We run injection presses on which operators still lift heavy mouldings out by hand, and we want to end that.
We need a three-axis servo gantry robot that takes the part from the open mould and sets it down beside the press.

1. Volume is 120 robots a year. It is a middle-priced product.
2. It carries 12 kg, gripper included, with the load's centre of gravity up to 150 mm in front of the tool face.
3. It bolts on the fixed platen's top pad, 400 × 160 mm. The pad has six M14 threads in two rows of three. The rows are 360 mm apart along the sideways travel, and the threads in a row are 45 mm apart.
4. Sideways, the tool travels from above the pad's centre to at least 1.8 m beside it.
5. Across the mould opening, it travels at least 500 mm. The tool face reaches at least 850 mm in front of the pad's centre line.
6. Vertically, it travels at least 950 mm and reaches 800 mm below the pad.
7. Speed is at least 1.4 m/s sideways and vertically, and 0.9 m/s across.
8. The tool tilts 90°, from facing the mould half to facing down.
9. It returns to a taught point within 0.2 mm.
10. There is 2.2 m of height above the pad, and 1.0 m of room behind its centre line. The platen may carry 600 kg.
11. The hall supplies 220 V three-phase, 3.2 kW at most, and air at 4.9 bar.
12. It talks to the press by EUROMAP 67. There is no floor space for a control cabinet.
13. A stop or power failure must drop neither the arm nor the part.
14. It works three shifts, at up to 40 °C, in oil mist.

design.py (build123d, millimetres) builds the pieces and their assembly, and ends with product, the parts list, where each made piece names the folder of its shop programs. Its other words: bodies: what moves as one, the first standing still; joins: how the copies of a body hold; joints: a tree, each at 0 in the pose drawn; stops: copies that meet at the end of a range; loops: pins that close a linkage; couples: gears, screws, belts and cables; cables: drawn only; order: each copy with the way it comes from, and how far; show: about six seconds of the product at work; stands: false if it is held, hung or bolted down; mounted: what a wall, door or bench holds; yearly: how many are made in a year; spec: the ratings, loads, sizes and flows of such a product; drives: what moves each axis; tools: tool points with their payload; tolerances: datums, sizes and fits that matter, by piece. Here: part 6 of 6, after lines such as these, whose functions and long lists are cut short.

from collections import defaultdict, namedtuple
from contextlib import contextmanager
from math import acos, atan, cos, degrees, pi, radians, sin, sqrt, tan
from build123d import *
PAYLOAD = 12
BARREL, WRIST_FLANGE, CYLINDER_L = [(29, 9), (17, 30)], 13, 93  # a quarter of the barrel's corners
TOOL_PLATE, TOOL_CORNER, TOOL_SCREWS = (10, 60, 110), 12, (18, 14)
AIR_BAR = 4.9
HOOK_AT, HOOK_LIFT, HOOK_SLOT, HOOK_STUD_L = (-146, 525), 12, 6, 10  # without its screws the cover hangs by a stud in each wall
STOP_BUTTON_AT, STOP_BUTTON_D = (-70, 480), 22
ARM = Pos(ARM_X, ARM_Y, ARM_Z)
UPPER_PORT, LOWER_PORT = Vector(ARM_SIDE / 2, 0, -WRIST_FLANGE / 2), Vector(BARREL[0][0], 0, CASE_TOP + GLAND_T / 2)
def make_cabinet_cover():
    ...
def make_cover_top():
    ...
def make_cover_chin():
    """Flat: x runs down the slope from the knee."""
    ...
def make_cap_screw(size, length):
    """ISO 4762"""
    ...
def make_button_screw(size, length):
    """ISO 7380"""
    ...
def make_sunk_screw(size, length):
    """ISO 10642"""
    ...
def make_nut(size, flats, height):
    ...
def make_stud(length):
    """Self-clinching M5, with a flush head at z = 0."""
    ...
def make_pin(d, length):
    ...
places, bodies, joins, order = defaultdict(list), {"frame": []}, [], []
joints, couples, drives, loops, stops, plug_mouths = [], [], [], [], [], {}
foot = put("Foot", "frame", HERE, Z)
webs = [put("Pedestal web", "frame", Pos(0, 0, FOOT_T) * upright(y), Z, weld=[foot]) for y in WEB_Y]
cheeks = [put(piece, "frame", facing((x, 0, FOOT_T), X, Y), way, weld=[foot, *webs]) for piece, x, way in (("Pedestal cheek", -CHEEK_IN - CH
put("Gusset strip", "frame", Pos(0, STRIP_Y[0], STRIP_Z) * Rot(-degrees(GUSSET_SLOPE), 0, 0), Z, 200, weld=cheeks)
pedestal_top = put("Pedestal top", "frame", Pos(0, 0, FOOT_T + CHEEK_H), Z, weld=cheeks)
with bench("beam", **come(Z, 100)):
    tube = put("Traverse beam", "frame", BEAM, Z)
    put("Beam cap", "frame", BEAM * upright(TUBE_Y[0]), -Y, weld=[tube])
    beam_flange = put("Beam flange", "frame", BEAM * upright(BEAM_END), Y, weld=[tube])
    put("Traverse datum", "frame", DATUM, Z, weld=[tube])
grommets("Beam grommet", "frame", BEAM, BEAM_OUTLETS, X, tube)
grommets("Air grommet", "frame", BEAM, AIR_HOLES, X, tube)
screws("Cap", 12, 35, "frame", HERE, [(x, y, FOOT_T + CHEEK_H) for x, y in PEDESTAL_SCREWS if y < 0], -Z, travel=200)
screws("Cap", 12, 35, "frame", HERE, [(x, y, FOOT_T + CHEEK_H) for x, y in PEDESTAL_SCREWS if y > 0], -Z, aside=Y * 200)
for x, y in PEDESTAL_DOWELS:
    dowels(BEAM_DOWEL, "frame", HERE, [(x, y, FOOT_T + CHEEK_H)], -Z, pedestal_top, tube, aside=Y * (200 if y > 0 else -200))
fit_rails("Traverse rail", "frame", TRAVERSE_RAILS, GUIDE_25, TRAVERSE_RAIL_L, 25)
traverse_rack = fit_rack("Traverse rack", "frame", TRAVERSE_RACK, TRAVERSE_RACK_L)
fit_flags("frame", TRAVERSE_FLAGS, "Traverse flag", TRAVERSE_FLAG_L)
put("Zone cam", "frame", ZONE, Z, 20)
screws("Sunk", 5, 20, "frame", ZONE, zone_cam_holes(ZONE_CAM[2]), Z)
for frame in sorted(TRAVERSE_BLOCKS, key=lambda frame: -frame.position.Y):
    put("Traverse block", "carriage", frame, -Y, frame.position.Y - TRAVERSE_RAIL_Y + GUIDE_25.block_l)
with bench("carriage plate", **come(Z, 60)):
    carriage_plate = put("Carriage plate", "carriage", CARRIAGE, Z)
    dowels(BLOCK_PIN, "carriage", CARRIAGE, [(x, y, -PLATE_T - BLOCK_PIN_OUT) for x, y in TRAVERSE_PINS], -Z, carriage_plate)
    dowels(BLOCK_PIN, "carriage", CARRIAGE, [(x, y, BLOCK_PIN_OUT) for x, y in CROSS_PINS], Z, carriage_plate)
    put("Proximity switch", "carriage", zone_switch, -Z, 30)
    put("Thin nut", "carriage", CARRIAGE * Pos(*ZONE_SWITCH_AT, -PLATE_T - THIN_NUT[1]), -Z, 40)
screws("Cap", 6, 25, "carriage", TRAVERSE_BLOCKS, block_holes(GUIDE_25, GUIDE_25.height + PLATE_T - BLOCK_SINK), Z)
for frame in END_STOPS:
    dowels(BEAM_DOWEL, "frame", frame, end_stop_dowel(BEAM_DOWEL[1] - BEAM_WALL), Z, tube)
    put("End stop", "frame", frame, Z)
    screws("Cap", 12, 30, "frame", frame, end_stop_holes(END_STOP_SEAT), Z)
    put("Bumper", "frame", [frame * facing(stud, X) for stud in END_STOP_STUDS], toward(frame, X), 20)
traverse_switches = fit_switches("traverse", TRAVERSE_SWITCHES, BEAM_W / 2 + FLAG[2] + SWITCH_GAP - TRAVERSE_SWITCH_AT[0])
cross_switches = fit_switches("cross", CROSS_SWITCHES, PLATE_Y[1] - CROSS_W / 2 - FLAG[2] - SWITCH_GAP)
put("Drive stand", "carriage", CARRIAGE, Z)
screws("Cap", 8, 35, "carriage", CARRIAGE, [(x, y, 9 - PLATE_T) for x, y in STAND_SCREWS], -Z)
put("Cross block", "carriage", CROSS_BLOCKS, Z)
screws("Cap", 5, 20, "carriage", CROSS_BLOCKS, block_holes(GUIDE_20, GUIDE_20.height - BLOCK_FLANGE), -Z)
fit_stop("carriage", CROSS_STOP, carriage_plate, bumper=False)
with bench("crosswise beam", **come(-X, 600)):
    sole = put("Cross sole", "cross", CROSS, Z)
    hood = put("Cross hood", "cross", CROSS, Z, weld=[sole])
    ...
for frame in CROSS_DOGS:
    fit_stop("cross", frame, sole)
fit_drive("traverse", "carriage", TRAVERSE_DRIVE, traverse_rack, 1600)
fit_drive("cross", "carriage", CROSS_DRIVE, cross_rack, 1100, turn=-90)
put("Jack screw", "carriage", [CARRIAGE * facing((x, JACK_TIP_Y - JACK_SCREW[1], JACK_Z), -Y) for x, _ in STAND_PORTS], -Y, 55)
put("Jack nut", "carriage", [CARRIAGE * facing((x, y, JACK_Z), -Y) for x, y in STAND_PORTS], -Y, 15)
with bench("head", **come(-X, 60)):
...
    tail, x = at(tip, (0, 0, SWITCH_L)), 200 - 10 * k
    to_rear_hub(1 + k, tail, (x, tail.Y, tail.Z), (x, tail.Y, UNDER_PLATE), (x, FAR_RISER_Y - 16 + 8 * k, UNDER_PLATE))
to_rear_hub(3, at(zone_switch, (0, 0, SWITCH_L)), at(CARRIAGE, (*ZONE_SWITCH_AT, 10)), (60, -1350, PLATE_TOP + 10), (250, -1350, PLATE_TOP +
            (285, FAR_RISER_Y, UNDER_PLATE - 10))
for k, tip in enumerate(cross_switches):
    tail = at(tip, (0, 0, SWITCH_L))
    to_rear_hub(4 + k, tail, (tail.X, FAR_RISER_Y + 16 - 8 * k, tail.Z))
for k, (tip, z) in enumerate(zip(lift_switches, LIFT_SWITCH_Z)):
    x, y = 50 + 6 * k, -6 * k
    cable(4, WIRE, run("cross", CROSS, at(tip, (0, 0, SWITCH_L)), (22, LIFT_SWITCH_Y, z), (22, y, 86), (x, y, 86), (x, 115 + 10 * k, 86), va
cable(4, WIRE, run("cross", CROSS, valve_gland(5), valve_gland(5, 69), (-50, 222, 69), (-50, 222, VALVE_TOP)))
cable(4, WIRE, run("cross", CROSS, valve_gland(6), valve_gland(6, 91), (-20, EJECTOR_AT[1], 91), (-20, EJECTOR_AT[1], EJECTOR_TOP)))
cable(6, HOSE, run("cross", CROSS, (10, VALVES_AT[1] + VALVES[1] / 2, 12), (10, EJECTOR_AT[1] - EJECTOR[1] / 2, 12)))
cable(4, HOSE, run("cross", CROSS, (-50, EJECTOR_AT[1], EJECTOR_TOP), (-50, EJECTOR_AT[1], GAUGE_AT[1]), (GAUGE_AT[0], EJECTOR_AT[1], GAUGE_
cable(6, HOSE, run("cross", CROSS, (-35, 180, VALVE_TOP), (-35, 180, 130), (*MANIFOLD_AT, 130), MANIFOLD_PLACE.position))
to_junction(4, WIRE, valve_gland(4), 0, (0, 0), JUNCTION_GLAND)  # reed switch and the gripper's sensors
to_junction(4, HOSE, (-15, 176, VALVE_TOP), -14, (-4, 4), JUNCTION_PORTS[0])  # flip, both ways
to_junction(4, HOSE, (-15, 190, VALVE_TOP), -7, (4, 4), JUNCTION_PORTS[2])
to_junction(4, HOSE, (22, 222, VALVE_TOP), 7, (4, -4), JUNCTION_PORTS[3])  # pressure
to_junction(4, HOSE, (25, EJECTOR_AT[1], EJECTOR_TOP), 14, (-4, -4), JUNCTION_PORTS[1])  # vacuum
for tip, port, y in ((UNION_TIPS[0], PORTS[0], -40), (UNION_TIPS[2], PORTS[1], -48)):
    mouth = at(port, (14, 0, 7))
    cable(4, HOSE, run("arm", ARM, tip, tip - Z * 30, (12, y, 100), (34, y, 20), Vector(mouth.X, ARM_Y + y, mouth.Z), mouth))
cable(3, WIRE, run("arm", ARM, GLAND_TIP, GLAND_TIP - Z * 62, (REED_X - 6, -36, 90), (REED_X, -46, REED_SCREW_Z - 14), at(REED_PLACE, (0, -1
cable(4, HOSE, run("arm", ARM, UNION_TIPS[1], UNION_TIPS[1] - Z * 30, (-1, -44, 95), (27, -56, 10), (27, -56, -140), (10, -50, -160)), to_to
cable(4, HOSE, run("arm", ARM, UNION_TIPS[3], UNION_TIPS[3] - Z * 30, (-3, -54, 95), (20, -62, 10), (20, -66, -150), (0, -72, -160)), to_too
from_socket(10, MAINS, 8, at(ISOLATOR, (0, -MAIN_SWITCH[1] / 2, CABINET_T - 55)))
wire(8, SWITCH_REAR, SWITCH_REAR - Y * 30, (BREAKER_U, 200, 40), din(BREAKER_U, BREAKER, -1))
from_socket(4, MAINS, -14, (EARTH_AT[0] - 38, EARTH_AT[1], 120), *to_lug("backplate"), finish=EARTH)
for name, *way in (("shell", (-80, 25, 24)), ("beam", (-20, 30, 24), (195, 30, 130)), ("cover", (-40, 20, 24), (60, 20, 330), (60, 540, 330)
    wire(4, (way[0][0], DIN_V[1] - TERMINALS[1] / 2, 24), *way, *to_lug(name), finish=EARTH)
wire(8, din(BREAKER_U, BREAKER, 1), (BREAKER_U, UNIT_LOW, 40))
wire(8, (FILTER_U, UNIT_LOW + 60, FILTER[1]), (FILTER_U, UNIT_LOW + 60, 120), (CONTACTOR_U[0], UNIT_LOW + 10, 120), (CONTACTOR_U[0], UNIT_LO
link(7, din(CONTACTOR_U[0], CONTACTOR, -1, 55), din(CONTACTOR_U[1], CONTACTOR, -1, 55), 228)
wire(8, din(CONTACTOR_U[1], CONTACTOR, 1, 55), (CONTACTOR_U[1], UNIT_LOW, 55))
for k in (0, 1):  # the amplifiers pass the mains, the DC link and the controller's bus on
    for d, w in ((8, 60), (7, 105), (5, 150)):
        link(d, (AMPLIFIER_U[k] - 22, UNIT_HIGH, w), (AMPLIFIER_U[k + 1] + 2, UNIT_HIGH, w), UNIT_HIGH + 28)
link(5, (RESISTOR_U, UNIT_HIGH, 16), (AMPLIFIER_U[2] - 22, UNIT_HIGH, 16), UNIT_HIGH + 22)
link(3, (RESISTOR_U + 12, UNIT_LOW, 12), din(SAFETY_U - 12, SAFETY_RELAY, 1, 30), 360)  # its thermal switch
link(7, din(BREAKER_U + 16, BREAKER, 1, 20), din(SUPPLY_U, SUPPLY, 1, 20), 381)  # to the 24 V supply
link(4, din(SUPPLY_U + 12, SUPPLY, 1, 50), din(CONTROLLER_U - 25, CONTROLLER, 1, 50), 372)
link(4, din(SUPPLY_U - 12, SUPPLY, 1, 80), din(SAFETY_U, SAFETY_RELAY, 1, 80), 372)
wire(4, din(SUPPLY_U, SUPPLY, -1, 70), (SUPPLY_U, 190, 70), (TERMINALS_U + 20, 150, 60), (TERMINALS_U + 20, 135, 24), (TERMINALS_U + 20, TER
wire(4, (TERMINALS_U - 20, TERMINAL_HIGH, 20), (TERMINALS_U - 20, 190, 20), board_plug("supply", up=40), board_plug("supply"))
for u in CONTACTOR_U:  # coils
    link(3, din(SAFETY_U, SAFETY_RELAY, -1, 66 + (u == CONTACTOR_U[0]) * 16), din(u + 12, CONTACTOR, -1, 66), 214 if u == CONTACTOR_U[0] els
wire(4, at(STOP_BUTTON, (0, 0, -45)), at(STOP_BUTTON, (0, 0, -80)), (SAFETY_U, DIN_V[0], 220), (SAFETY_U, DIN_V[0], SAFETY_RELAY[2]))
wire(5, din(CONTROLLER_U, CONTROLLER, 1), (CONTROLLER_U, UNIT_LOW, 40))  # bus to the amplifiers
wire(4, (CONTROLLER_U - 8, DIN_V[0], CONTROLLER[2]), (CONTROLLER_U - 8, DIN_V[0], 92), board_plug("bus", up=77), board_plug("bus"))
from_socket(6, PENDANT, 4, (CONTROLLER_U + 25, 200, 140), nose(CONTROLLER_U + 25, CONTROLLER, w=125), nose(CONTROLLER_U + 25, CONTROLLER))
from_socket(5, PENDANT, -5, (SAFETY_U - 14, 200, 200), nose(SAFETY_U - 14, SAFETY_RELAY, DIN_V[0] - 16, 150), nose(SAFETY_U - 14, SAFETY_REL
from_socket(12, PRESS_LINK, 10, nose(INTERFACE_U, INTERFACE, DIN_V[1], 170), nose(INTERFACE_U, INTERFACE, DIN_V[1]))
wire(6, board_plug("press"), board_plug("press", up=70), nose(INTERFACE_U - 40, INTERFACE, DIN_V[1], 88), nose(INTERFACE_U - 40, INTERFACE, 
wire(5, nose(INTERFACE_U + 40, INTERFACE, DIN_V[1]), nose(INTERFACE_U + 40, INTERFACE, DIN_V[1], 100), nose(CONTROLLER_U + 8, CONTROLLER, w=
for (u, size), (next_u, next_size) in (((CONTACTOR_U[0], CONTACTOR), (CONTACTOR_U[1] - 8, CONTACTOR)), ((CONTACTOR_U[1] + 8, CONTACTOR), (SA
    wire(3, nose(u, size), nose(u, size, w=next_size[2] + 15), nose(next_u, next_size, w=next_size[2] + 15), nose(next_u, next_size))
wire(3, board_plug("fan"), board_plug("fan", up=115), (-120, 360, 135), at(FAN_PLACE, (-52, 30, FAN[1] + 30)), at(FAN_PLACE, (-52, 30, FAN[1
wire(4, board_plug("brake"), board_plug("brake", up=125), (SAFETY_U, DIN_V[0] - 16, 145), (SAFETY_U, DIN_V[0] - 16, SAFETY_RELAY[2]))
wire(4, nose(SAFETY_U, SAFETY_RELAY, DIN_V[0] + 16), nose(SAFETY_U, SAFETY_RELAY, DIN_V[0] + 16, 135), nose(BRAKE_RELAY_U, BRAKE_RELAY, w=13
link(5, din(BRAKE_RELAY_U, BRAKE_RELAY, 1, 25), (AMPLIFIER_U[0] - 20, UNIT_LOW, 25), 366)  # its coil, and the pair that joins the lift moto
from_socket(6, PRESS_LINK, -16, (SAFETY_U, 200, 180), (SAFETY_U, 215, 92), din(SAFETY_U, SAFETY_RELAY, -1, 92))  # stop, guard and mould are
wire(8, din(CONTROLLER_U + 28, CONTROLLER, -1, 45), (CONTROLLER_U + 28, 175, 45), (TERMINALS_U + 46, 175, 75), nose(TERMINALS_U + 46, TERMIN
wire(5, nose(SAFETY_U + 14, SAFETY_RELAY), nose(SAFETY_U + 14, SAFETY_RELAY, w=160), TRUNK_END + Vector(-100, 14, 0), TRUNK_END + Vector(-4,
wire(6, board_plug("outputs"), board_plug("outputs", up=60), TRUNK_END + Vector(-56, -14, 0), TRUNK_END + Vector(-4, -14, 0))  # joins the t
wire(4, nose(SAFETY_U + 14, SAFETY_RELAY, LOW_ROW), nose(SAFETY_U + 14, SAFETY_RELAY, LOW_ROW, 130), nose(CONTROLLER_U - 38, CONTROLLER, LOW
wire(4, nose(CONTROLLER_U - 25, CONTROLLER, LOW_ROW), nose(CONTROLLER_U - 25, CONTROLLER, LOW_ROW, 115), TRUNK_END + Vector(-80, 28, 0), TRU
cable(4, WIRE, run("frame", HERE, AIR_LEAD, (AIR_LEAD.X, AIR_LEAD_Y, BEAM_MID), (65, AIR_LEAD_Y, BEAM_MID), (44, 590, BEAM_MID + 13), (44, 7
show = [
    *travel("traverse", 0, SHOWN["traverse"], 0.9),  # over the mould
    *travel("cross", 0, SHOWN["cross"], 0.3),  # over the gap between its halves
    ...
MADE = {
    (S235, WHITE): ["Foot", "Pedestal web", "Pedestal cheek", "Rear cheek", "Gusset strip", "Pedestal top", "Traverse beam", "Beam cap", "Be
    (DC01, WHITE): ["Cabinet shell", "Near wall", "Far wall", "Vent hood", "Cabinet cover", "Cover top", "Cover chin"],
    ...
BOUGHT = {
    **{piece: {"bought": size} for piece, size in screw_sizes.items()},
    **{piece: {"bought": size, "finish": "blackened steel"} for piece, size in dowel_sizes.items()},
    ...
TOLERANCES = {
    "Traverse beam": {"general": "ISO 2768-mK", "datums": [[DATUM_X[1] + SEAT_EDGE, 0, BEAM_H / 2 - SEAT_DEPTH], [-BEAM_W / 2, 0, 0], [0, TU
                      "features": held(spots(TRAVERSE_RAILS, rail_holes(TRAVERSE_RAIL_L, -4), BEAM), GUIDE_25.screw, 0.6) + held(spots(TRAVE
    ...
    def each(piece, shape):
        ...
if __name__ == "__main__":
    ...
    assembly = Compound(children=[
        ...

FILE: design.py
        *each("Button nut", make_nut(STOP_BUTTON_D, 27, 6)),  # Button nut

        *each("Cabinet cover", make_cabinet_cover()),  # Cabinet cover
        *each("Cover stud", make_stud(HOOK_STUD_L)),  # Cover stud
        *each("Cover top", make_cover_top()),  # Cover top
        *each("Cover chin", make_cover_chin()),  # Cover chin
        *each("Dowel 6x14", make_pin(6, 14)),  # Dowel 6x14
        *each("Dowel 6x20", make_pin(6, 20)),  # Dowel 6x20
        *each("Dowel 6x28", make_pin(6, 28)),  # Dowel 6x28
        *each("Dowel 8x30", make_pin(8, 30)),  # Dowel 8x30
        *each("Dowel 12x28", make_pin(12, 28)),  # Dowel 12x28
        *each("Button screw M4x6", make_button_screw(4, 6)),  # Button screw M4x6
        *each("Button screw M4x8", make_button_screw(4, 8)),  # Button screw M4x8
        *each("Button screw M4x10", make_button_screw(4, 10)),  # Button screw M4x10
        *each("Button screw M4x30", make_button_screw(4, 30)),  # Button screw M4x30
        *each("Button screw M5x8", make_button_screw(5, 8)),  # Button screw M5x8
        *each("Button screw M5x8, thread lock", make_button_screw(5, 8)),  # Button screw M5x8, thread lock
        *each("Button screw M5x12", make_button_screw(5, 12)),  # Button screw M5x12
        *each("Button screw M5x12, thread lock", make_button_screw(5, 12)),  # Button screw M5x12, thread lock
        *each("Button screw M5x16", make_button_screw(5, 16)),  # Button screw M5x16
        *each("Button screw M5x25", make_button_screw(5, 25)),  # Button screw M5x25
        *each("Button screw M5x50, thread lock", make_button_screw(5, 50)),  # Button screw M5x50, thread lock
        *each("Button screw M6x8", make_button_screw(6, 8)),  # Button screw M6x8
        *each("Button screw M6x12", make_button_screw(6, 12)),  # Button screw M6x12
        *each("Button screw M6x12, thread lock", make_button_screw(6, 12)),  # Button screw M6x12, thread lock
        *each("Button screw M6x16", make_button_screw(6, 16)),  # Button screw M6x16
        *each("Button screw M6x20", make_button_screw(6, 20)),  # Button screw M6x20
        *each("Cap screw M3x8", make_cap_screw(3, 8)),  # Cap screw M3x8
        *each("Cap screw M4x20", make_cap_screw(4, 20)),  # Cap screw M4x20
        *each("Cap screw M4x100", make_cap_screw(4, 100)),  # Cap screw M4x100
        *each("Cap screw M5x12, thread lock", make_cap_screw(5, 12)),  # Cap screw M5x12, thread lock
        *each("Cap screw M5x16", make_cap_screw(5, 16)),  # Cap screw M5x16
        *each("Cap screw M5x20", make_cap_screw(5, 20)),  # Cap screw M5x20
        *each("Cap screw M5x25", make_cap_screw(5, 25)),  # Cap screw M5x25
        *each("Cap screw M5x30", make_cap_screw(5, 30)),  # Cap screw M5x30
        *each("Cap screw M6x16, thread lock", make_cap_screw(6, 16)),  # Cap screw M6x16, thread lock
        *each("Cap screw M6x20", make_cap_screw(6, 20)),  # Cap screw M6x20
        *each("Cap screw M6x20, thread lock", make_cap_screw(6, 20)),  # Cap screw M6x20, thread lock
        *each("Cap screw M6x25", make_cap_screw(6, 25)),  # Cap screw M6x25
        *each("Cap screw M6x40", make_cap_screw(6, 40)),  # Cap screw M6x40
        *each("Cap screw M6x45", make_cap_screw(6, 45)),  # Cap screw M6x45
        *each("Cap screw M8x20, thread lock", make_cap_screw(8, 20)),  # Cap screw M8x20, thread lock
        *each("Cap screw M8x25", make_cap_screw(8, 25)),  # Cap screw M8x25
        *each("Cap screw M8x30", make_cap_screw(8, 30)),  # Cap screw M8x30
        *each("Cap screw M8x35", make_cap_screw(8, 35)),  # Cap screw M8x35
        *each("Cap screw M10x30", make_cap_screw(10, 30)),  # Cap screw M10x30
        *each("Cap screw M12x30", make_cap_screw(12, 30)),  # Cap screw M12x30
        *each("Cap screw M12x35", make_cap_screw(12, 35)),  # Cap screw M12x35
        *each("Sunk screw M5x12, thread lock", make_sunk_screw(5, 12)),  # Sunk screw M5x12, thread lock
        *each("Sunk screw M5x16", make_sunk_screw(5, 16)),  # Sunk screw M5x16
        *each("Sunk screw M5x20", make_sunk_screw(5, 20)),  # Sunk screw M5x20
        *each("Sunk screw M6x16, thread lock", make_sunk_screw(6, 16)),  # Sunk screw M6x16, thread lock
    ])

product = {
    "name": "Three-axis servo take-out gantry robot",
    "yearly": 120,
    "pieces": {**{piece: {"folder": piece.lower().replace(" ", "_"), "material": material, "finish": finish} for (material, finish), names in MADE.items() for piece in names}, **BOUGHT},
    "bodies": bodies,
    "joins": joins,
    "joints": joints,
    "couples": couples,
    "stops": stops,
    "loops": loops,
    "drives": drives,
    "tools": [{"on": tool_plate, "at": (TOOL * Pos(0, 0, TOOL_PLATE[0])).position, "payload_kg": PAYLOAD}],
    "tolerances": TOLERANCES,
    "cables": cables,
    "order": order,
    "show": show,
    "stands": False,
    "mounted": [foot],
    "spec": {"grams": 530000,
             "volts": 220, "watts": 3200, "flows": [{"of": "air", "bar": AIR_BAR, "in": at(ARM, (18, 0, UPPER_PORT.Z)), "out": at(ARM, (0, 0, -CYLINDER_L / 2)), "bore": 3}]},
}
